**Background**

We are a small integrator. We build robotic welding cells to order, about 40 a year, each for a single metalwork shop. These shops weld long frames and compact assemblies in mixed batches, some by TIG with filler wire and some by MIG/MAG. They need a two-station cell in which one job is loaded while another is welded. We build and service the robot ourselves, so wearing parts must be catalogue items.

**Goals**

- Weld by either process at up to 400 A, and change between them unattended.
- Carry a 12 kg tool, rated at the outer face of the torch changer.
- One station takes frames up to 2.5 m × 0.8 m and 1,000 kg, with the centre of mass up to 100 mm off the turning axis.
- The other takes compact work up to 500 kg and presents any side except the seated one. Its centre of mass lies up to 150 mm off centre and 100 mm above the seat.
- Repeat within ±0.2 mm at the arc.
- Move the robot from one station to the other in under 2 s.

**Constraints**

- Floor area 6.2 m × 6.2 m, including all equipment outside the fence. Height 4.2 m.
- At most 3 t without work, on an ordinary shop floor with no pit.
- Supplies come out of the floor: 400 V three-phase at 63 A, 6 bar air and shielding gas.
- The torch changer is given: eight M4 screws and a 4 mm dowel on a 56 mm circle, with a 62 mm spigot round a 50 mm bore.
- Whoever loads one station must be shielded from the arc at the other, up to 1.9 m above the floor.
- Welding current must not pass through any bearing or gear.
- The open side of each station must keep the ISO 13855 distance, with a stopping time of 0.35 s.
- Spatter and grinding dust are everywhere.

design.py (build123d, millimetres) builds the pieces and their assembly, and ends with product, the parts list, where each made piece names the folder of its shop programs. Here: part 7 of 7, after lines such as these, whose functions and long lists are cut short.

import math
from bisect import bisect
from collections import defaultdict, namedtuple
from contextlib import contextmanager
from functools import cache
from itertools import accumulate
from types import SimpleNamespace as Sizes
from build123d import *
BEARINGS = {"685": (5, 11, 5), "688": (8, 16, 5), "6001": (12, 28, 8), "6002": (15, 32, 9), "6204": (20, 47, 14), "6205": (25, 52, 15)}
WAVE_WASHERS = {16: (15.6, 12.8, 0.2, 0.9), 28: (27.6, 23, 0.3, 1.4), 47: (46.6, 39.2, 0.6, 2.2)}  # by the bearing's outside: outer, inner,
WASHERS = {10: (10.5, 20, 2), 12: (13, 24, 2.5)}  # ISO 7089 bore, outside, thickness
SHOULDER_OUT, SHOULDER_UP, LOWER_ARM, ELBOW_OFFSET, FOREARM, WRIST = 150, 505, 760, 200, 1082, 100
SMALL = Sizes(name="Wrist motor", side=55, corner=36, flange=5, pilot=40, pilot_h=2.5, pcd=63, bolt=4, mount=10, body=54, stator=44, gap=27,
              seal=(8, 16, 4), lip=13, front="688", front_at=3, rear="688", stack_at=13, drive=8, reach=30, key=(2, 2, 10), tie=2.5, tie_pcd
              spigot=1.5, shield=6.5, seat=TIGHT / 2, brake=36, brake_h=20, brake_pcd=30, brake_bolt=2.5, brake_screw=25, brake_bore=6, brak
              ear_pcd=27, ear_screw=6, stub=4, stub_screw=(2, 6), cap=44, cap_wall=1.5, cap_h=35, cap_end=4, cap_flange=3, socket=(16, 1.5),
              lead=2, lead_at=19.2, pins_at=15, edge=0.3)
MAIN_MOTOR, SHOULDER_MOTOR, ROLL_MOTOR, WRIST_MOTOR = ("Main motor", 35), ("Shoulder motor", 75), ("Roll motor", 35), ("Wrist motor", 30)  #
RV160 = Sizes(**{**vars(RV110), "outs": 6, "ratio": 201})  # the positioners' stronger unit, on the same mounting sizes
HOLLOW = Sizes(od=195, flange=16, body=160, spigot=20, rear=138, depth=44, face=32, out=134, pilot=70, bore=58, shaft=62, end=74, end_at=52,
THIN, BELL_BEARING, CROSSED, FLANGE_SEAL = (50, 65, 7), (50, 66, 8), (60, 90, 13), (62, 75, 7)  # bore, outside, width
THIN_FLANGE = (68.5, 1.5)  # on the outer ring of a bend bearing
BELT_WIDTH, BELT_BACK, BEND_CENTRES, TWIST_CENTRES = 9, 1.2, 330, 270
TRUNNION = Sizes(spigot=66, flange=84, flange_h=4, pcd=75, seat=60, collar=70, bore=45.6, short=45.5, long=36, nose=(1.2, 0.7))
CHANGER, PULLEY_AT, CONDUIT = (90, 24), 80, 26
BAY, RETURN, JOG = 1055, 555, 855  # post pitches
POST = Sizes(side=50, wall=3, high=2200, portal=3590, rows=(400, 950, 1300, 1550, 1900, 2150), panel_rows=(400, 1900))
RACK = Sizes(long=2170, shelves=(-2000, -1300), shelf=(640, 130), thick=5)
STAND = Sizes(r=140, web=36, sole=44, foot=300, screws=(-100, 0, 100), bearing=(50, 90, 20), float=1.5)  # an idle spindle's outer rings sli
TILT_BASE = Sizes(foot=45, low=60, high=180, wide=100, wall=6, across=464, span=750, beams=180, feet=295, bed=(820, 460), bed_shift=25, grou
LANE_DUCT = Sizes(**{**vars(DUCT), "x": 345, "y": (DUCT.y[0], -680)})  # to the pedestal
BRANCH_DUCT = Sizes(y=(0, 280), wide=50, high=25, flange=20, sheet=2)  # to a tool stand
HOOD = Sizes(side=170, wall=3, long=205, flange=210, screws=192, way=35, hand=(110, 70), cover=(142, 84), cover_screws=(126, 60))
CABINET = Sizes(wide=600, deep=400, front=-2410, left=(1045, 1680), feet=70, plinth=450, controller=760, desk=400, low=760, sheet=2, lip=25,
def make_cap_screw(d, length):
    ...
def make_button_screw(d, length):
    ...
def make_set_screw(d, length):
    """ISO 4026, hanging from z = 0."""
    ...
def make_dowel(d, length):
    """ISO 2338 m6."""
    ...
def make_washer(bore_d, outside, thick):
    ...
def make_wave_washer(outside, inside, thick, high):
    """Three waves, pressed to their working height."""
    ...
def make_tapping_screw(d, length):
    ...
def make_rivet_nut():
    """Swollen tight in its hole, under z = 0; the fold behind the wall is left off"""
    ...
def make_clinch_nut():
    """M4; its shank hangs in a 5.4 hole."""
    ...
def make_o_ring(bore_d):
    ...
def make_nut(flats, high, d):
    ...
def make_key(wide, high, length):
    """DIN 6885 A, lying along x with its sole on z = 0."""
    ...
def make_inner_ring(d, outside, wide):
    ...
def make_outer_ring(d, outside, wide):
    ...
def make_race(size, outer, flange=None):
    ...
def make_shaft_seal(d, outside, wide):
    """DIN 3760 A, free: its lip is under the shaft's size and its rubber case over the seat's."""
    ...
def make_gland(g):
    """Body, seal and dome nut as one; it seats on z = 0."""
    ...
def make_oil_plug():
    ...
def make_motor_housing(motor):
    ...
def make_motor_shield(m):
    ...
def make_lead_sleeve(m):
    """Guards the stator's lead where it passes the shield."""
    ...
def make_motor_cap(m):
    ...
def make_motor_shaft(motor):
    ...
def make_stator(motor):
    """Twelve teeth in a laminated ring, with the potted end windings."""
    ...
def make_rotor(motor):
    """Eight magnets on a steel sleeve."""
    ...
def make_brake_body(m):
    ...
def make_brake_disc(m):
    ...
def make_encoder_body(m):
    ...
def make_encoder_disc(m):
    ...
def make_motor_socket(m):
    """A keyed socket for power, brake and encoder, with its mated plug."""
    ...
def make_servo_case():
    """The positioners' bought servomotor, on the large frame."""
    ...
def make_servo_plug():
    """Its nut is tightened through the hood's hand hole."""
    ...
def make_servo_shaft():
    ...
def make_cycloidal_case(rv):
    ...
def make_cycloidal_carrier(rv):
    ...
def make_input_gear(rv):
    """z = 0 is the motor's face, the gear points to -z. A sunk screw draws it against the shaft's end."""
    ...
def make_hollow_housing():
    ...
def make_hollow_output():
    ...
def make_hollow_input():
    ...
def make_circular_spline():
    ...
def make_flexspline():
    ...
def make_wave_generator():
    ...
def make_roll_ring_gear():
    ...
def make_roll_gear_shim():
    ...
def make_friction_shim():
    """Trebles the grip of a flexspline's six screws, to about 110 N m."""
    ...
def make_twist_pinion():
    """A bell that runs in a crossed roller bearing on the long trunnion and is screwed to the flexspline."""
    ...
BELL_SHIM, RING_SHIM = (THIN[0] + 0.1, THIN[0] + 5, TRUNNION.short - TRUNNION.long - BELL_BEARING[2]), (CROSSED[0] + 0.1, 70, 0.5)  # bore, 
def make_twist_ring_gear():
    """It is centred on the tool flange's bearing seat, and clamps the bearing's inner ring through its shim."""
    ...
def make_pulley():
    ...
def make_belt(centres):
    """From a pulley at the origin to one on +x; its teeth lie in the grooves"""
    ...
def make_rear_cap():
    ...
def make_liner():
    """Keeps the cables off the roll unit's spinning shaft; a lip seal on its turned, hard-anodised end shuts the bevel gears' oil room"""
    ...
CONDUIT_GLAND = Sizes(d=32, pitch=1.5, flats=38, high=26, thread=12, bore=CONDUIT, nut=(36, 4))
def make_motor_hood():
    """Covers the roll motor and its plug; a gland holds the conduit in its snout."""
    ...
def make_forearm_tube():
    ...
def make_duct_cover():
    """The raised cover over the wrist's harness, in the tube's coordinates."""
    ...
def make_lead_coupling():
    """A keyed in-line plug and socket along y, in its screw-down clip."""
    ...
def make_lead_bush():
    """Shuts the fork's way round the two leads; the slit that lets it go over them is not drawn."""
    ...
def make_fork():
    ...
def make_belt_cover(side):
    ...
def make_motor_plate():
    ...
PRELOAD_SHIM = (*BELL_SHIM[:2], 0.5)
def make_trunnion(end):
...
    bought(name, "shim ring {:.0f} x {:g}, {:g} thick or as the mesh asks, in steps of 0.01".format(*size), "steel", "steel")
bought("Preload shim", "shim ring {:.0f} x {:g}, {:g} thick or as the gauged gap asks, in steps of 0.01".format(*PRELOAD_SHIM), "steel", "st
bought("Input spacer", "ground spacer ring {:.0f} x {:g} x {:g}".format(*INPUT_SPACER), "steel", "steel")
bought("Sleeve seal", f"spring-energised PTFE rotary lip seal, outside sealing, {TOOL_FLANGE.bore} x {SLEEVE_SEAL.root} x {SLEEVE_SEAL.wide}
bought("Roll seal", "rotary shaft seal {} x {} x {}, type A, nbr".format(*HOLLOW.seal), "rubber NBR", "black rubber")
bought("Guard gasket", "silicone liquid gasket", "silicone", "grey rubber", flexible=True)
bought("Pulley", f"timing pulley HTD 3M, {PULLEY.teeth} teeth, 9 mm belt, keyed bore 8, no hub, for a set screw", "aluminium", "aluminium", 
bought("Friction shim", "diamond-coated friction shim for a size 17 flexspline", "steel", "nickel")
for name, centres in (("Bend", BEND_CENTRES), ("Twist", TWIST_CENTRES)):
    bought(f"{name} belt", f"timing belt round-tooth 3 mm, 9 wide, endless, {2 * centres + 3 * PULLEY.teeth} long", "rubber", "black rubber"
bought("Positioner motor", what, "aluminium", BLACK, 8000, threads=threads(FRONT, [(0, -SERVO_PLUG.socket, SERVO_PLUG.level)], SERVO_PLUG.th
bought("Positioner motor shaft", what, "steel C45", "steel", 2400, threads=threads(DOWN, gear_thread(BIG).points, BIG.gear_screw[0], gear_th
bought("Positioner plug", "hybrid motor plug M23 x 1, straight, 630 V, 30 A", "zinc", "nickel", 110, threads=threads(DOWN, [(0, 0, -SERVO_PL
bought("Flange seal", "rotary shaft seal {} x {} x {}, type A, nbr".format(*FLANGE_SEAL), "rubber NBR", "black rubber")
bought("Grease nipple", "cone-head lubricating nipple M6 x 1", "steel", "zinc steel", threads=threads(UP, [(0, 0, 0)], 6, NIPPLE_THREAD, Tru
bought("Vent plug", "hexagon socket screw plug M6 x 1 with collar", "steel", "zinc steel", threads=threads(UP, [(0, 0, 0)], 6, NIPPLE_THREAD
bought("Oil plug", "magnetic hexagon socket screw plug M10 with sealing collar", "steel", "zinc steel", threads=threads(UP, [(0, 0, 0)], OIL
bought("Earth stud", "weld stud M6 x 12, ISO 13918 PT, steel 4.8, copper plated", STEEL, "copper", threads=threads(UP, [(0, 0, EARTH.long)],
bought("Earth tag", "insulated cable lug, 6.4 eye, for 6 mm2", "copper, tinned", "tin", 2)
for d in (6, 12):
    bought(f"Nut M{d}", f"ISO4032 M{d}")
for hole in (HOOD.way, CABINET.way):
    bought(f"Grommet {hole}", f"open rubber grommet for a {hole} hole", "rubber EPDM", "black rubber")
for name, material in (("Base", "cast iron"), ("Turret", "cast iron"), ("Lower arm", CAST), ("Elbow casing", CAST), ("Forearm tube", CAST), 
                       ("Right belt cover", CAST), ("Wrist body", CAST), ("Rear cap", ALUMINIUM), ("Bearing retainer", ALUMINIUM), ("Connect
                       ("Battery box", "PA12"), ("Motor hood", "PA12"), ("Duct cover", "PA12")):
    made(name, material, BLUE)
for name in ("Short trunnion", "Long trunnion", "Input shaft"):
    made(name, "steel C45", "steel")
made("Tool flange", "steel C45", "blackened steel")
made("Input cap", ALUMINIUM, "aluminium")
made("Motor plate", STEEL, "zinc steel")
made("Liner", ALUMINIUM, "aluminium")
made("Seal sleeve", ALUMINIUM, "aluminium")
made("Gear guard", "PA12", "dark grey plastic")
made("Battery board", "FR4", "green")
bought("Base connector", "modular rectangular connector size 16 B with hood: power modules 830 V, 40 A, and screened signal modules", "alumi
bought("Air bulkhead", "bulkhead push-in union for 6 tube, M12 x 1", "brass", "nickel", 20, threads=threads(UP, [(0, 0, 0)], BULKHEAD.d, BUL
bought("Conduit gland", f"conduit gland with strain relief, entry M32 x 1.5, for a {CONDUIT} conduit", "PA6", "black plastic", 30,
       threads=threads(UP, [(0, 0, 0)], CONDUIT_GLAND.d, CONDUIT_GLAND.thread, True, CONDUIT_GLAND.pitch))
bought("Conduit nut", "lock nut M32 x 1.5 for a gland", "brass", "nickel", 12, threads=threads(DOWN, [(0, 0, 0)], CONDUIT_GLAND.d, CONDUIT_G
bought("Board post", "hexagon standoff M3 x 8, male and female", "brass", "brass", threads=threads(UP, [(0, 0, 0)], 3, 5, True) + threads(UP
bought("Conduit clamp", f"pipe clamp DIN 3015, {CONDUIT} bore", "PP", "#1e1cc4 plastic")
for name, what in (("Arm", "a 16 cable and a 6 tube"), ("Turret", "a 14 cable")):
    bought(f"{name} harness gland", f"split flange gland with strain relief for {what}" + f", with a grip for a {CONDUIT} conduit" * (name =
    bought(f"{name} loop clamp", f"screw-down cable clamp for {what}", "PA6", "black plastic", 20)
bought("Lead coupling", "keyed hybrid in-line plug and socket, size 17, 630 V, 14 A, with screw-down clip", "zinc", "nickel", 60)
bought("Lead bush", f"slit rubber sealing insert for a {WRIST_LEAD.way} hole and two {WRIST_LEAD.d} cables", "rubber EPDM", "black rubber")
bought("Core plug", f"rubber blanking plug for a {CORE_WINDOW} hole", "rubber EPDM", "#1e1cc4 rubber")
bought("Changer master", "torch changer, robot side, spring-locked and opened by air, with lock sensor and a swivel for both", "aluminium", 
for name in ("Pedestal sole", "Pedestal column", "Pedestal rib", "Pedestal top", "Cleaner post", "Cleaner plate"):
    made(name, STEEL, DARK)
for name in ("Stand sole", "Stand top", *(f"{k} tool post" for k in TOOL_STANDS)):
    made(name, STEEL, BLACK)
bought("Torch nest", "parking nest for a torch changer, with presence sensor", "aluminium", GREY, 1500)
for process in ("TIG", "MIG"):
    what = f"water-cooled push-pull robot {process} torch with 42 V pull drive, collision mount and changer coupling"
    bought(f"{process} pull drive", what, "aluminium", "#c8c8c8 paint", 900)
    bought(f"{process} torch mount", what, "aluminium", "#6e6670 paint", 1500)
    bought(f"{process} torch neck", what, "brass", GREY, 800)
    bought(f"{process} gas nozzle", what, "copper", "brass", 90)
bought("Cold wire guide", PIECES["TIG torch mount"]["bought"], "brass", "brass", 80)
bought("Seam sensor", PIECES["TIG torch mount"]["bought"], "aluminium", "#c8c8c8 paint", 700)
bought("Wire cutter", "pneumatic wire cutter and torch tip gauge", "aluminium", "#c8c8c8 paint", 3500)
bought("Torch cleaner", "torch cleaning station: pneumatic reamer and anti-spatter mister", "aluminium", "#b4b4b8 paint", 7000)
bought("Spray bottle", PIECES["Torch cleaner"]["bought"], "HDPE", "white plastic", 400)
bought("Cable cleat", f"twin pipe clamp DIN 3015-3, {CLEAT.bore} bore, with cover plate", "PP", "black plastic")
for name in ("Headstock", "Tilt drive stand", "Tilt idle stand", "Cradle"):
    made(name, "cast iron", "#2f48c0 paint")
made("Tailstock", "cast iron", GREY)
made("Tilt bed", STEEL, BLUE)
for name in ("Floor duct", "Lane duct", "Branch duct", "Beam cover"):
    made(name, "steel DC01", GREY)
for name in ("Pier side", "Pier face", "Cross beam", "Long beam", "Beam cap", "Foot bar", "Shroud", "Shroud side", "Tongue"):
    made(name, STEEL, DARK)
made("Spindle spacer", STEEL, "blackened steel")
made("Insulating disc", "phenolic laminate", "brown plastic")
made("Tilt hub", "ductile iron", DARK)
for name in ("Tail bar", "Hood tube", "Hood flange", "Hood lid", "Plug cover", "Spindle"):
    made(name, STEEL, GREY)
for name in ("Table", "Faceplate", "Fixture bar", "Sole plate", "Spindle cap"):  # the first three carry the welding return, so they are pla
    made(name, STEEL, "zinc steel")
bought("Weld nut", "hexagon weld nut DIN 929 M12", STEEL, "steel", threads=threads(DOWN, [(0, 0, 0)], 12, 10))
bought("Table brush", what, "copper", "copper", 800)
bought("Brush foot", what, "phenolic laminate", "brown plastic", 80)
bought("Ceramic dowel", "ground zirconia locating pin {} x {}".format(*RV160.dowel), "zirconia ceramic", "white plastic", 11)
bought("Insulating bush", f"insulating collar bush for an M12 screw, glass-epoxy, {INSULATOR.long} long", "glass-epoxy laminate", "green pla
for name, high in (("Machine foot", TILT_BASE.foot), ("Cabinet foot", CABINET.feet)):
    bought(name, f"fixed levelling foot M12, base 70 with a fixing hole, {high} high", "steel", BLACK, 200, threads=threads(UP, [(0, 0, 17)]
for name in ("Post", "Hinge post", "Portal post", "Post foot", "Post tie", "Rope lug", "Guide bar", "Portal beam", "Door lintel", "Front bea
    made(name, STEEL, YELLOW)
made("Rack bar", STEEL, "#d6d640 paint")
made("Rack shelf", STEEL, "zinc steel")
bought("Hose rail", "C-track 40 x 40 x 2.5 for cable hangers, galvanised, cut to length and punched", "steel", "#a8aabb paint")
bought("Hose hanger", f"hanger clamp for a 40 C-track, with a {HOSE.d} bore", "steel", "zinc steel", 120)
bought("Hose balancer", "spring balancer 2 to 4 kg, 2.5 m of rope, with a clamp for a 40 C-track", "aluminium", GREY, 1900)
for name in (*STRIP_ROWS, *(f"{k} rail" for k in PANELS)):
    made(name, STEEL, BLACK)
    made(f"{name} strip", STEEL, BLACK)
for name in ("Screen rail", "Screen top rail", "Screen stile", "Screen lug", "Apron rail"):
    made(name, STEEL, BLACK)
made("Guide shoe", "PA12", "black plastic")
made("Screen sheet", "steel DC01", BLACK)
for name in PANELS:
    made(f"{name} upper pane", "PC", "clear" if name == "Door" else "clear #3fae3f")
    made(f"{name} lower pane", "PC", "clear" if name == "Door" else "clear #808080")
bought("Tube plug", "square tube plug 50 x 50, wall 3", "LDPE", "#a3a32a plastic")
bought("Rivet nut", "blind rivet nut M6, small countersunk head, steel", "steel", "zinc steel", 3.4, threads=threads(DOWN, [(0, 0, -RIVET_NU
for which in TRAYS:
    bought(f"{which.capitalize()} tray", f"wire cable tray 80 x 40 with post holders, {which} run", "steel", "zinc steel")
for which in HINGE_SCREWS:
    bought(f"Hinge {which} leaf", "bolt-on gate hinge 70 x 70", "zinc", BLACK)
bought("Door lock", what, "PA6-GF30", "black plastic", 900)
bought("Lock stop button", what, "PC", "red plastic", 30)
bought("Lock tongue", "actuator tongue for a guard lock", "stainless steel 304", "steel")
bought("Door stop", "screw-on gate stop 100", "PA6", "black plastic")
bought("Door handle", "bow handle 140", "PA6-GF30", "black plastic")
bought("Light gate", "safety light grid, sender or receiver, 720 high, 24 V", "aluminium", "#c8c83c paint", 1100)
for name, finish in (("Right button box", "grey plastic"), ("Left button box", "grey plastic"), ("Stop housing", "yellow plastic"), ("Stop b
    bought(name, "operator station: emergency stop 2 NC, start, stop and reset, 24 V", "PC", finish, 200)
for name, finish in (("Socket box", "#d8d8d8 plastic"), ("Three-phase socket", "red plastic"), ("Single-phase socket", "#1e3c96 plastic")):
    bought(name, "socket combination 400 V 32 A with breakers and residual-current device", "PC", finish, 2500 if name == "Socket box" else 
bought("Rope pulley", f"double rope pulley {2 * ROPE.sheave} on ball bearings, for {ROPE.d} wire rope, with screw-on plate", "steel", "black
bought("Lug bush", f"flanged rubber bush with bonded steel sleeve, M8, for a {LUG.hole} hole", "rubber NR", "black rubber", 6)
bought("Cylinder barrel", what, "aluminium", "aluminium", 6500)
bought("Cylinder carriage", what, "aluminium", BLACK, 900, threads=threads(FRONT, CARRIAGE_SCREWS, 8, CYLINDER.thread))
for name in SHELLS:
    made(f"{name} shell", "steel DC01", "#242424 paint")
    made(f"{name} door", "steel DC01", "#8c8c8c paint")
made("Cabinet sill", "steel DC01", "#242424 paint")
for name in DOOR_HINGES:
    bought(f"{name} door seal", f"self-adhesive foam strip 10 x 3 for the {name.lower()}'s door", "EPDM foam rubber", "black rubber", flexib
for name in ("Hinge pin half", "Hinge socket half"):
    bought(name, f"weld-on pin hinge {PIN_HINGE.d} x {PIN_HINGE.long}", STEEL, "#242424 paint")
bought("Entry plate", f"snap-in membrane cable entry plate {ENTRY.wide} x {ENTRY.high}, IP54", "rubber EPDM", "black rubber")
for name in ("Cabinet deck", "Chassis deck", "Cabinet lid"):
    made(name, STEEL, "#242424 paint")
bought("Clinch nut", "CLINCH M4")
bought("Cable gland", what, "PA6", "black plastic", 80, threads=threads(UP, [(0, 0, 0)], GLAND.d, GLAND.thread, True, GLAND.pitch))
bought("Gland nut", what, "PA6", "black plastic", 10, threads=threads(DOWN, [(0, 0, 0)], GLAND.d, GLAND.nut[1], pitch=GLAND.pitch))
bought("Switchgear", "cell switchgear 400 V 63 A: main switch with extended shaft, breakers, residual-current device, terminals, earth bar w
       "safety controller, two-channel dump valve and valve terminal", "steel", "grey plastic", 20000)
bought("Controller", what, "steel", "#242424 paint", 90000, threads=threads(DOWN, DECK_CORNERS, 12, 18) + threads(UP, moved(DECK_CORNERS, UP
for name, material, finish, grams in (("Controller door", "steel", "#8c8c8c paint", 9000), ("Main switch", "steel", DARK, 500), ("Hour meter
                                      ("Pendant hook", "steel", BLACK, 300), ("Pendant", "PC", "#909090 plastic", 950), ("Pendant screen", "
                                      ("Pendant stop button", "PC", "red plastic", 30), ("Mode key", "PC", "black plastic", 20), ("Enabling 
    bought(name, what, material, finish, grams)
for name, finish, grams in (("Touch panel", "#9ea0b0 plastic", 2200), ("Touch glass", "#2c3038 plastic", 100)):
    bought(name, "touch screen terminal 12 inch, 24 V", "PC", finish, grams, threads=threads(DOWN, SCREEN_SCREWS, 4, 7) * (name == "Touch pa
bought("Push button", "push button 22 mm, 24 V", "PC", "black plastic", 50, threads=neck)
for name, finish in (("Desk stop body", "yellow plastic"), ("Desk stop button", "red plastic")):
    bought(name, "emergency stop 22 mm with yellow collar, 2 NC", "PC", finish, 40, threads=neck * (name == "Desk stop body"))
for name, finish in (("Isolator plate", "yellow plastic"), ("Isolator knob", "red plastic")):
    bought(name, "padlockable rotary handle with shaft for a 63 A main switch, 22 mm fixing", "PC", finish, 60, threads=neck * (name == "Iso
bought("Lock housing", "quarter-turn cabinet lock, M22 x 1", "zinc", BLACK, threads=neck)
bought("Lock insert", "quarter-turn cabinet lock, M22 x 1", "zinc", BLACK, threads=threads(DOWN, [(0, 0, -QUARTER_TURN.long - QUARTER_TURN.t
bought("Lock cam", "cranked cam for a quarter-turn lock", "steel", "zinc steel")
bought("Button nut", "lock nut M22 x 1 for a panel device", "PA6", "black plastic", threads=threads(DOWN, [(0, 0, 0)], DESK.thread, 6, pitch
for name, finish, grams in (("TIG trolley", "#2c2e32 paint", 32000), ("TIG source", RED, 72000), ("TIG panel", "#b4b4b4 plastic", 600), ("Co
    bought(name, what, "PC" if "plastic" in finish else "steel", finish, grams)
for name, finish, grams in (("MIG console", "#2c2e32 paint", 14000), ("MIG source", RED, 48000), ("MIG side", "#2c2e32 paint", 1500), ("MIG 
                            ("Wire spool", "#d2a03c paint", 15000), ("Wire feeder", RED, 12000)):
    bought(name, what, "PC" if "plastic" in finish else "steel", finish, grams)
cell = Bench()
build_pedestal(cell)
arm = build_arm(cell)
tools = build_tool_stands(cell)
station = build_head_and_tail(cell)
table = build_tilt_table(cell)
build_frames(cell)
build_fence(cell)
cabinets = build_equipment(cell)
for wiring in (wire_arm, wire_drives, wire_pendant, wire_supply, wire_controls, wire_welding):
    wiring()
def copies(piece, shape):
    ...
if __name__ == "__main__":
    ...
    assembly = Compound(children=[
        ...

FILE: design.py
        *copies("Roll gear shim", make_roll_gear_shim()),  # Roll gear shim
        *copies("Oil plug", make_oil_plug()),  # Oil plug
        *copies("Wrist motor housing", make_motor_housing(WRIST_MOTOR)),  # Wrist motor housing
        *copies("Wrist motor stator", make_stator(WRIST_MOTOR)),  # Wrist motor stator
        *copies("Wrist motor seal", make_shaft_seal(*SMALL.seal)),  # Wrist motor seal
        *copies("Wrist motor shaft", make_motor_shaft(WRIST_MOTOR)),  # Wrist motor shaft
        *copies("Wrist motor rotor", make_rotor(WRIST_MOTOR)),  # Wrist motor rotor
        *copies("Bearing 688 inner ring", make_inner_ring(*BEARINGS["688"])),  # Bearing 688 inner ring
        *copies("Bearing 688 outer ring", make_outer_ring(*BEARINGS["688"])),  # Bearing 688 outer ring
        *copies("Wrist motor shield", make_motor_shield(SMALL)),  # Wrist motor shield
        *copies("Wrist motor spring", make_wave_washer(*WAVE_WASHERS[16])),  # Wrist motor spring
        *copies("Wrist motor sleeve", make_lead_sleeve(SMALL)),  # Wrist motor sleeve
        *copies("Key 2x2x10", make_key(2, 2, 10)),  # Key 2x2x10
        *copies("Key 2x2x8", make_key(2, 2, 8)),  # Key 2x2x8
        *copies("Wrist motor brake", make_brake_body(SMALL)),  # Wrist motor brake
        *copies("Wrist motor brake disc", make_brake_disc(SMALL)),  # Wrist motor brake disc
        *copies("Wrist motor encoder", make_encoder_body(SMALL)),  # Wrist motor encoder
        *copies("Wrist motor encoder disc", make_encoder_disc(SMALL)),  # Wrist motor encoder disc
        *copies("Wrist motor cap", make_motor_cap(SMALL)),  # Wrist motor cap
        *copies("Wrist motor socket", make_motor_socket(SMALL)),  # Wrist motor socket
        *copies("Roll unit housing", make_hollow_housing()),  # Roll unit housing
        *copies("Roll unit output", make_hollow_output()),  # Roll unit output
        *copies("Roll unit input shaft", make_hollow_input()),  # Roll unit input shaft
        *copies("Roll ring gear", make_roll_ring_gear()),  # Roll ring gear
        *copies("Roll seal", make_shaft_seal(*HOLLOW.seal)),  # Roll seal
        *copies("O-ring 83", make_o_ring(83)),  # O-ring 83
        *copies("Rear cap", make_rear_cap()),  # Rear cap
        *copies("Liner", make_liner()),  # Liner
        *copies("Motor hood", make_motor_hood()),  # Motor hood
        *copies("Conduit gland", make_gland(CONDUIT_GLAND)),  # Conduit gland
        *copies("Conduit nut", make_nut(*CONDUIT_GLAND.nut, CONDUIT_GLAND.d)),  # Conduit nut
        *copies("Forearm tube", make_forearm_tube()),  # Forearm tube
        *copies("Fork", make_fork()),  # Fork
        *copies("Wrist body", make_wrist_body()),  # Wrist body
        *copies("Twist pinion", make_twist_pinion()),  # Twist pinion
        *copies("Bell bearing inner ring", make_race(BELL_BEARING, False)),  # Bell bearing inner ring
        *copies("Bell bearing outer ring", make_race(BELL_BEARING, True)),  # Bell bearing outer ring
        *copies("Bell shim", make_washer(*BELL_SHIM)),  # Bell shim
        *copies("Ring gear shim", make_washer(*RING_SHIM)),  # Ring gear shim
        *copies("Thin bearing inner ring", make_race(THIN, False)),  # Thin bearing inner ring
        *copies("Thin bearing outer ring", make_race(THIN, True, THIN_FLANGE)),  # Thin bearing outer ring
        *copies("Tool flange", make_tool_flange()),  # Tool flange
        *copies("Crossed roller inner ring", make_race(CROSSED, False)),  # Crossed roller inner ring
        *copies("Crossed roller outer ring", make_race(CROSSED, True)),  # Crossed roller outer ring
        *copies("Twist ring gear", make_twist_ring_gear()),  # Twist ring gear
        *copies("Bearing retainer", make_retainer()),  # Bearing retainer
        *copies("Flange seal", make_shaft_seal(*FLANGE_SEAL)),  # Flange seal
        *copies("Gear guard", make_gear_guard()),  # Gear guard
        *copies("Guard gasket", make_guard_gasket()),  # Guard gasket
        *copies("Seal sleeve", make_seal_sleeve()),  # Seal sleeve
        *copies("Sleeve seal", make_sleeve_seal()),  # Sleeve seal
        *copies("Preload shim", make_washer(*PRELOAD_SHIM)),  # Preload shim
        *copies("Short trunnion", make_trunnion(TRUNNION.short)),  # Short trunnion
        *copies("Friction shim", make_friction_shim()),  # Friction shim
        *copies("Bend flexspline", make_flexspline()),  # Bend flexspline
        *copies("Bend circular spline", make_circular_spline()),  # Bend circular spline
        *copies("Input shaft", make_input_shaft()),  # Input shaft
        *copies("Bend wave generator", make_wave_generator()),  # Bend wave generator
        *copies("Bearing 685 inner ring", make_inner_ring(*BEARINGS["685"])),  # Bearing 685 inner ring
        *copies("Bearing 685 outer ring", make_outer_ring(*BEARINGS["685"])),  # Bearing 685 outer ring
        *copies("Input spacer", make_washer(*INPUT_SPACER)),  # Input spacer
        *copies("Input cap", make_input_cap()),  # Input cap
        *copies("Pulley", make_pulley()),  # Pulley
        *copies("Motor plate", make_motor_plate()),  # Motor plate
        *copies("Bend belt", make_belt(BEND_CENTRES)),  # Bend belt
        *copies("Left belt cover", make_belt_cover(-1)),  # Left belt cover
        *copies("Long trunnion", make_trunnion(TRUNNION.long)),  # Long trunnion
        *copies("Twist flexspline", make_flexspline()),  # Twist flexspline
        *copies("Twist circular spline", make_circular_spline()),  # Twist circular spline
        *copies("Twist wave generator", make_wave_generator()),  # Twist wave generator
        *copies("Twist belt", make_belt(TWIST_CENTRES)),  # Twist belt
        *copies("Right belt cover", make_belt_cover(1)),  # Right belt cover
        *copies("Duct cover", make_duct_cover()),  # Duct cover
        *copies("Lead coupling", make_lead_coupling()),  # Lead coupling
        *copies("Lead bush", make_lead_bush()),  # Lead bush
        *copies("Changer master", make_changer_master()),  # Changer master
        *copies("Torch cleaner", make_cleaner_body()),  # Torch cleaner
        *copies("Spray bottle", make_spray_bottle()),  # Spray bottle
        *copies("Stand sole", make_stand_sole()),  # Stand sole
        *copies("Tall tool post", make_tool_post("Tall")),  # Tall tool post
        *copies("Stand top", make_stand_top()),  # Stand top
        *copies("Torch nest", make_torch_nest()),  # Torch nest
        *copies("TIG torch mount", make_torch_mount()),  # TIG torch mount
        *copies("TIG torch neck", make_torch_neck()),  # TIG torch neck
        *copies("TIG gas nozzle", make_gas_nozzle()),  # TIG gas nozzle
        *copies("TIG pull drive", make_pull_drive()),  # TIG pull drive
        *copies("Cold wire guide", make_wire_guide()),  # Cold wire guide
        *copies("Seam sensor", make_seam_sensor()),  # Seam sensor
        *copies("Middle tool post", make_tool_post("Middle")),  # Middle tool post
        *copies("MIG torch mount", make_torch_mount()),  # MIG torch mount
        *copies("MIG torch neck", make_torch_neck()),  # MIG torch neck
        *copies("MIG gas nozzle", make_gas_nozzle()),  # MIG gas nozzle
        *copies("MIG pull drive", make_pull_drive()),  # MIG pull drive
        *copies("Low tool post", make_tool_post("Low")),  # Low tool post
        *copies("Wire cutter", make_wire_cutter()),  # Wire cutter
        *copies("Pier face", make_pier_face()),  # Pier face
        *copies("Pier side", make_pier_side()),  # Pier side
        *copies("Weld nut", make_nut(19, 10, 12)),  # Weld nut
        *copies("Headstock", make_stand(STATION_STAND, True)),  # Headstock
        *copies("Positioner cycloidal case", make_cycloidal_case(RV160)),  # Positioner cycloidal case
        *copies("Positioner cycloidal carrier", make_cycloidal_carrier(RV160)),  # Positioner cycloidal carrier
        *copies("Positioner motor", make_servo_case()),  # Positioner motor
        *copies("Positioner motor shaft", make_servo_shaft()),  # Positioner motor shaft
        *copies("Positioner cycloidal input gear", make_input_gear(RV160)),  # Positioner cycloidal input gear
        *copies("Hood flange", make_hood_flange()),  # Hood flange
        *copies("Hood tube", make_hood_tube()),  # Hood tube
        *copies("Hood lid", make_hood_lid()),  # Hood lid
        *copies("Plug cover", make_plug_cover()),  # Plug cover
        *copies("Grommet 35", make_grommet(HOOD.way, HOOD.wall)),  # Grommet 35
        *copies("Positioner plug", make_servo_plug()),  # Positioner plug
        *copies("Faceplate", make_faceplate()),  # Faceplate
        *copies("Insulating disc", make_insulating_disc()),  # Insulating disc
        *copies("Ceramic dowel", make_dowel(*RV160.dowel)),  # Ceramic dowel
        *copies("Insulating bush", make_insulating_bush()),  # Insulating bush
        *copies("Fixture bar", make_fixture_bar()),  # Fixture bar
        *copies("Sole plate", make_sole_plate()),  # Sole plate
        *copies("Tailstock", make_stand(STATION_STAND, False)),  # Tailstock
        *copies("Spindle bearing inner ring", make_race(STAND.bearing, False)),  # Spindle bearing inner ring
        *copies("Spindle bearing outer ring", make_race(STAND.bearing, True)),  # Spindle bearing outer ring
        *copies("Spindle", make_spindle()),  # Spindle
        *copies("Spindle spacer", make_spindle_spacer()),  # Spindle spacer
        *copies("Tail bar", make_tail_bar()),  # Tail bar
        *copies("Spindle cap", make_spindle_cap()),  # Spindle cap
        *copies("Long beam", make_long_beam()),  # Long beam
        *copies("Cross beam", make_cross_beam()),  # Cross beam
        *copies("Foot bar", make_foot_bar()),  # Foot bar
        *copies("Beam cap", make_beam_cap()),  # Beam cap
        *copies("Beam cover", make_beam_cover()),  # Beam cover
        *copies("Machine foot", make_levelling_foot(TILT_BASE.foot)),  # Machine foot
        *copies("Nut M12", make_nut(18, 10.8, 12)),  # Nut M12
        *copies("Tilt bed", make_tilt_bed()),  # Tilt bed
        *copies("Tilt drive stand", make_stand(TILT_STAND, True)),  # Tilt drive stand
        *copies("Tilt hub", make_tilt_hub()),  # Tilt hub
        *copies("Tongue", make_tongue()),  # Tongue
        *copies("Tilt idle stand", make_stand(TILT_STAND, False)),  # Tilt idle stand
        *copies("Cradle", make_cradle()),  # Cradle
        *copies("Table brush", make_table_brush()),  # Table brush
        *copies("Brush foot", make_brush_foot()),  # Brush foot
        *copies("Table", make_table()),  # Table
        *copies("Shroud", make_shroud()),  # Shroud
        *copies("Shroud side", make_shroud_side()),  # Shroud side
        *copies("Post", make_post(POST.high)),  # Post
        *copies("Post foot", make_post_foot()),  # Post foot
        *copies("Tube plug", make_tube_plug()),  # Tube plug
        *copies("Door lintel", make_beam(BEAM_LENGTH, LINTEL_HOLES)),  # Door lintel
        *copies("Door stop", make_door_stop()),  # Door stop
        *copies("Hinge post", make_post(POST.high, HINGE_POST_HOLES)),  # Hinge post
        *copies("Front beam", make_beam(BEAM_LENGTH + BAY)),  # Front beam
        *copies("Portal beam", make_beam(BEAM_LENGTH, RAIL_HOLES)),  # Portal beam
        *copies("Portal post", make_post(POST.portal)),  # Portal post
        *copies("Post tie", make_post_tie()),  # Post tie
        *copies("Rope lug", make_rope_lug()),  # Rope lug
        *copies("Guide bar", make_guide_bar()),  # Guide bar
        *copies("Guide shoe", make_guide_shoe()),  # Guide shoe
        *copies("Rivet nut", make_rivet_nut()),  # Rivet nut
        *copies("Hose rail", make_hose_rail()),  # Hose rail
        *copies("Hose hanger", make_hose_hanger()),  # Hose hanger
        *copies("Hose balancer", make_hose_balancer()),  # Hose balancer
        *copies("Stile", make_stile()),  # Stile
        *copies("Stile strip", make_stile_strip("Stile")),  # Stile strip
        *copies("Narrow rail", make_panel_rail(PANELS["Narrow"])),  # Narrow rail
        *copies("Narrow rail strip", make_rail_strip(PANELS["Narrow"])),  # Narrow rail strip
        *copies("Narrow upper pane", make_pane(PANELS["Narrow"], "upper")),  # Narrow upper pane
        *copies("Narrow lower pane", make_pane(PANELS["Narrow"], "lower")),  # Narrow lower pane
        *copies("Wide rail", make_panel_rail(PANELS["Wide"])),  # Wide rail
        *copies("Wide rail strip", make_rail_strip(PANELS["Wide"])),  # Wide rail strip
        *copies("Wide upper pane", make_pane(PANELS["Wide"], "upper")),  # Wide upper pane
        *copies("Wide lower pane", make_pane(PANELS["Wide"], "lower")),  # Wide lower pane
        *copies("Medium rail", make_panel_rail(PANELS["Medium"])),  # Medium rail
        *copies("Medium rail strip", make_rail_strip(PANELS["Medium"])),  # Medium rail strip
        *copies("Medium upper pane", make_pane(PANELS["Medium"], "upper")),  # Medium upper pane
        *copies("Medium lower pane", make_pane(PANELS["Medium"], "lower")),  # Medium lower pane
        *copies("Light gate", make_light_gate()),  # Light gate
        *copies("Cylinder barrel", make_cylinder_barrel()),  # Cylinder barrel
        *copies("Cylinder carriage", make_cylinder_carriage()),  # Cylinder carriage
        *copies("Screen rail", make_screen_rail()),  # Screen rail
        *copies("Screen stile", make_screen_stile()),  # Screen stile
        *copies("Screen sheet", make_screen_sheet()),  # Screen sheet
        *copies("Screen lug", make_screen_lug()),  # Screen lug

        *copies("Screen top rail", make_screen_rail(TOP_RAIL_HOLES)),  # Screen top rail
        *copies("Lug bush", make_lug_bush()),  # Lug bush
        *copies("Rope pulley", make_rope_pulley()),  # Rope pulley
        *copies("Apron rail", make_apron_rail()),  # Apron rail
        *copies("Floor duct", make_floor_duct()),  # Floor duct
        *copies("Lane duct", make_floor_duct(LANE_DUCT)),  # Lane duct
        *copies("Branch duct", make_floor_duct(BRANCH_DUCT)),  # Branch duct
        *copies("Door stile", make_door_stile()),  # Door stile
        *copies("Door stile strip", make_stile_strip("Door stile")),  # Door stile strip
        *copies("Door rail", make_panel_rail(PANELS["Door"])),  # Door rail
        *copies("Door rail strip", make_rail_strip(PANELS["Door"])),  # Door rail strip
        *copies("Door upper pane", make_pane(PANELS["Door"], "upper")),  # Door upper pane
        *copies("Door lower pane", make_pane(PANELS["Door"], "lower")),  # Door lower pane
        *copies("Door handle", make_door_handle()),  # Door handle
        *copies("Lock tongue", make_lock_tongue()),  # Lock tongue
        *copies("Door lock", make_door_lock()),  # Door lock
        *copies("Lock stop button", make_stop_button()),  # Lock stop button
        *copies("Hinge post leaf", make_hinge_leaf("post")),  # Hinge post leaf
        *copies("Hinge door leaf", make_hinge_leaf("door")),  # Hinge door leaf
        *copies("Rear tray", make_tray("rear")),  # Rear tray
        *copies("Front tray", make_tray("front")),  # Front tray
        *copies("Rack bar", make_beam(RACK.long, RACK_HOLES)),  # Rack bar
        *copies("Rack shelf", make_rack_shelf()),  # Rack shelf
        *copies("Right button box", make_button_box(1)),  # Right button box
        *copies("Stop housing", make_stop_housing()),  # Stop housing
        *copies("Stop button", make_stop_button()),  # Stop button
        *copies("Left button box", make_button_box(-1)),  # Left button box
        *copies("Socket box", make_socket_box()),  # Socket box
        *copies("Three-phase socket", make_power_socket(70)),  # Three-phase socket
        *copies("Single-phase socket", make_power_socket(36)),  # Single-phase socket
        *copies("Chassis deck", make_cabinet_deck(CHASSIS_THREADS)),  # Chassis deck
        *copies("Cabinet shell", make_cabinet_shell(SHELLS["Cabinet"])),  # Cabinet shell
        *copies("Clinch nut", make_clinch_nut()),  # Clinch nut
        *copies("Cabinet lid", make_cabinet_lid()),  # Cabinet lid
        *copies("Cabinet foot", make_levelling_foot(CABINET.feet)),  # Cabinet foot
        *copies("Grommet 25", make_grommet(CABINET.way, CABINET.sheet)),  # Grommet 25
        *copies("Cable gland", make_gland(GLAND)),  # Cable gland
        *copies("Gland nut", make_nut(*GLAND.nut, GLAND.d)),  # Gland nut
        *copies("Switchgear", make_switchgear()),  # Switchgear
        *copies("Cabinet door", make_cabinet_door(SHELLS["Cabinet"])),  # Cabinet door
        *copies("Cabinet sill", make_cabinet_sill()),  # Cabinet sill
        *copies("Cabinet door seal", make_door_seal(SHELLS["Cabinet"])),  # Cabinet door seal
        *copies("Desk door seal", make_door_seal(SHELLS["Desk"])),  # Desk door seal
        *copies("Hinge pin half", make_pin_hinge(False)),  # Hinge pin half
        *copies("Hinge socket half", make_pin_hinge(True)),  # Hinge socket half
        *copies("Lock housing", make_lock_housing()),  # Lock housing
        *copies("Lock insert", make_lock_insert()),  # Lock insert
        *copies("Lock cam", make_lock_cam()),  # Lock cam
        *copies("Entry plate", make_entry_plate()),  # Entry plate
        *copies("Isolator plate", make_isolator_plate()),  # Isolator plate
        *copies("Isolator knob", make_isolator_knob()),  # Isolator knob
        *copies("Cabinet deck", make_cabinet_deck()),  # Cabinet deck
        *copies("Plinth shell", make_cabinet_shell(SHELLS["Plinth"])),  # Plinth shell
        *copies("Controller", make_controller()),  # Controller
        *copies("Controller door", make_controller_door()),  # Controller door
        *copies("Main switch", make_door_plate(0)),  # Main switch
        *copies("Hour meter", make_door_plate(1)),  # Hour meter
        *copies("Pendant socket", make_door_plate(2)),  # Pendant socket
        *copies("Pendant hook", make_door_plate(3)),  # Pendant hook
        *copies("Pendant", make_pendant()),  # Pendant
        *copies("Pendant screen", make_pendant_screen()),  # Pendant screen
        *copies("Pendant stop button", make_stop_button()),  # Pendant stop button
        *copies("Mode key", make_mode_key()),  # Mode key
        *copies("Enabling switch", make_enabling_switch()),  # Enabling switch
        *copies("Lead horn", make_lead_horn()),  # Lead horn
        *copies("Desk shell", make_cabinet_shell(SHELLS["Desk"])),  # Desk shell
        *copies("Plinth door", make_cabinet_door(SHELLS["Plinth"])),  # Plinth door
        *copies("Desk door", make_cabinet_door(SHELLS["Desk"])),  # Desk door
        *copies("Touch panel", make_touch_panel()),  # Touch panel
        *copies("Touch glass", make_touch_glass()),  # Touch glass
        *copies("Push button", make_push_button(30)),  # Push button
        *copies("Desk stop body", make_push_button(60)),  # Desk stop body
        *copies("Desk stop button", make_stop_button()),  # Desk stop button
        *copies("Button nut", make_nut(28, 6, DESK.thread)),  # Button nut
        *copies("TIG trolley", make_tig_trolley()),  # TIG trolley
        *copies("TIG source", make_tig_source()),  # TIG source
        *copies("TIG panel", make_front_panel(240, 190, 3)),  # TIG panel
        *copies("Cold wire feeder", make_cold_wire_feeder()),  # Cold wire feeder
        *copies("Feeder panel", make_front_panel(190, 330, 2)),  # Feeder panel
        *copies("MIG console", make_mig_console()),  # MIG console
        *copies("MIG source", make_mig_source()),  # MIG source
        *copies("MIG side", make_mig_side()),  # MIG side
        *copies("MIG panel", make_front_panel(200, 130, 1)),  # MIG panel
        *copies("Feeder tray", make_feeder_tray()),  # Feeder tray
        *copies("Wire spool", make_wire_spool()),  # Wire spool
        *copies("Wire feeder", make_wire_feeder()),  # Wire feeder
        *copies("Cap screw M8x40", make_cap_screw(8, 40)),  # Cap screw M8x40
        *copies("Cap screw M10x35", make_cap_screw(10, 35)),  # Cap screw M10x35
        *copies("Cap screw M12x40", make_cap_screw(12, 40)),  # Cap screw M12x40
        *copies("Cap screw M16x50", make_cap_screw(16, 50)),  # Cap screw M16x50
        *copies("Cap screw M4x8", make_cap_screw(4, 8)),  # Cap screw M4x8
        *copies("Cap screw M5x12", make_cap_screw(5, 12)),  # Cap screw M5x12
        *copies("Cap screw M3x6", make_cap_screw(3, 6)),  # Cap screw M3x6
        *copies("Cap screw M5x16", make_cap_screw(5, 16)),  # Cap screw M5x16
        *copies("Cap screw M4x40", make_cap_screw(4, 40)),  # Cap screw M4x40
        *copies("Cap screw M4x10", make_cap_screw(4, 10)),  # Cap screw M4x10
        *copies("Cap screw M3x8", make_cap_screw(3, 8)),  # Cap screw M3x8
        *copies("Cap screw M4x30", make_cap_screw(4, 30)),  # Cap screw M4x30
        *copies("Cap screw M8x22", make_cap_screw(8, 22)),  # Cap screw M8x22
        *copies("Cap screw M6x50", make_cap_screw(6, 50)),  # Cap screw M6x50
        *copies("Cap screw M8x30", make_cap_screw(8, 30)),  # Cap screw M8x30
        *copies("Cap screw M2.5x25", make_cap_screw(2.5, 25)),  # Cap screw M2.5x25
        *copies("Cap screw M2x6", make_cap_screw(2, 6)),  # Cap screw M2x6
        *copies("Cap screw M2.5x14", make_cap_screw(2.5, 14)),  # Cap screw M2.5x14
        *copies("Set screw M3x6", make_set_screw(3, 6)),  # Set screw M3x6
        *copies("Cap screw M4x12", make_cap_screw(4, 12)),  # Cap screw M4x12
        *copies("Cap screw M6x25", make_cap_screw(6, 25)),  # Cap screw M6x25
        *copies("Cap screw M5x20", make_cap_screw(5, 20)),  # Cap screw M5x20
        *copies("Cap screw M8x25", make_cap_screw(8, 25)),  # Cap screw M8x25
        *copies("Cap screw M2.5x20", make_cap_screw(2.5, 20)),  # Cap screw M2.5x20
        *copies("Cap screw M3x18", make_cap_screw(3, 18)),  # Cap screw M3x18
        *copies("Cap screw M3x12", make_cap_screw(3, 12)),  # Cap screw M3x12
        *copies("Cap screw M3x16", make_cap_screw(3, 16)),  # Cap screw M3x16
        *copies("Cap screw M4x16", make_cap_screw(4, 16)),  # Cap screw M4x16
        *copies("Cap screw M5x30", make_cap_screw(5, 30)),  # Cap screw M5x30
        *copies("Cap screw M6x18", make_cap_screw(6, 18)),  # Cap screw M6x18
        *copies("Cap screw M6x14", make_cap_screw(6, 14)),  # Cap screw M6x14
        *copies("Cap screw M16x45", make_cap_screw(16, 45)),  # Cap screw M16x45
        *copies("Cap screw M16x90", make_cap_screw(16, 90)),  # Cap screw M16x90
        *copies("Cap screw M6x16", make_cap_screw(6, 16)),  # Cap screw M6x16
        *copies("Tapping screw 4.2x13", make_tapping_screw(4.2, 13)),  # Tapping screw 4.2x13
        *copies("Tapping screw 4.2x50", make_tapping_screw(4.2, 50)),  # Tapping screw 4.2x50
        *copies("Cap screw M6x60", make_cap_screw(6, 60)),  # Cap screw M6x60
        *copies("Button screw M4x8", make_button_screw(4, 8)),  # Button screw M4x8
        *copies("Button screw M4x10", make_button_screw(4, 10)),  # Button screw M4x10
        *copies("Cap screw M12x20", make_cap_screw(12, 20)),  # Cap screw M12x20
        *copies("Dowel 12x30", make_dowel(12, 30)),  # Dowel 12x30
        *copies("Dowel 10x24", make_dowel(10, 24)),  # Dowel 10x24
        *copies("Washer M12", make_washer(*WASHERS[12])),  # Washer M12
        *copies("Dowel 8x20", make_dowel(8, 20)),  # Dowel 8x20
        *copies("Cap screw M3x30", make_cap_screw(3, 30)),  # Cap screw M3x30
        *copies("Washer M10", make_washer(*WASHERS[10])),  # Washer M10
        *copies("Dowel 3x10", make_dowel(3, 10)),  # Dowel 3x10
        *copies("Dowel 4x12", make_dowel(4, 12)),  # Dowel 4x12
        *copies("Cap screw M12x30", make_cap_screw(12, 30)),  # Cap screw M12x30
        *copies("Button screw M5x10", make_button_screw(5, 10)),  # Button screw M5x10
        *copies("Dowel 6x12", make_dowel(6, 12)),  # Dowel 6x12
    ])

    product = {
        "name": "Two-station robotic TIG and MIG/MAG welding cell", "yearly": 40, "pieces": PIECES,
        "bodies": {"cell": [], **{name: copies for name, copies in BODIES.items() if name != "cell"}},
        "joins": JOINS, "joints": JOINTS, "stops": STOPS, "couples": COUPLES, "drives": DRIVES,
        # The positioners' rated loads lie 100 and 150 off their axes. The fixture that joins headstock and tailstock is the user's.
        "tools": [{"on": arm.master, "at": point(HAND, (0, 0, -WRIST - CHANGER[1])), "payload_kg": 12},
                  {"on": station.bar, "at": point(PLACES["Fixture bar"][0], (100, 0, 0)), "payload_kg": 1000},
                  {"on": table.plate, "at": point(table.top, (150, 0, 100)), "payload_kg": 500}],
        # What is mounted is anchored to the floor through its holes; the anchors are left off
        "cables": CABLES, "order": cell.steps, "stands": False, "mounted": MOUNTED,
        "show": [{"move": {"waist": -90, "shoulder": -12, "elbow": 4, "tilt": 30, "left screen": 1000}, "seconds": 1.4},
                 {"move": {"shoulder": -34, "elbow": -22, "roll": 25, "bend": 40, "twist": 90}, "seconds": 1},
                 {"move": {"waist": -82, "roll": -25, "twist": -120, "table": 180}, "seconds": 1.4, "steady": True},
                 {"move": {"waist": 0, "shoulder": 0, "elbow": 0, "roll": 0, "bend": 0, "twist": 0, "tilt": 0, "left screen": 0}, "seconds": 1.2},
                 {"move": {"waist": 95, "shoulder": -28, "elbow": -6, "bend": 30, "headstock": 120, "right screen": 1000}, "seconds": 1.6}],
        "spec": {"volts": 400, "grams": 2450000},  # estimate: the arm's 260 kg with positioners, fence, cabinets and welding sets
    }
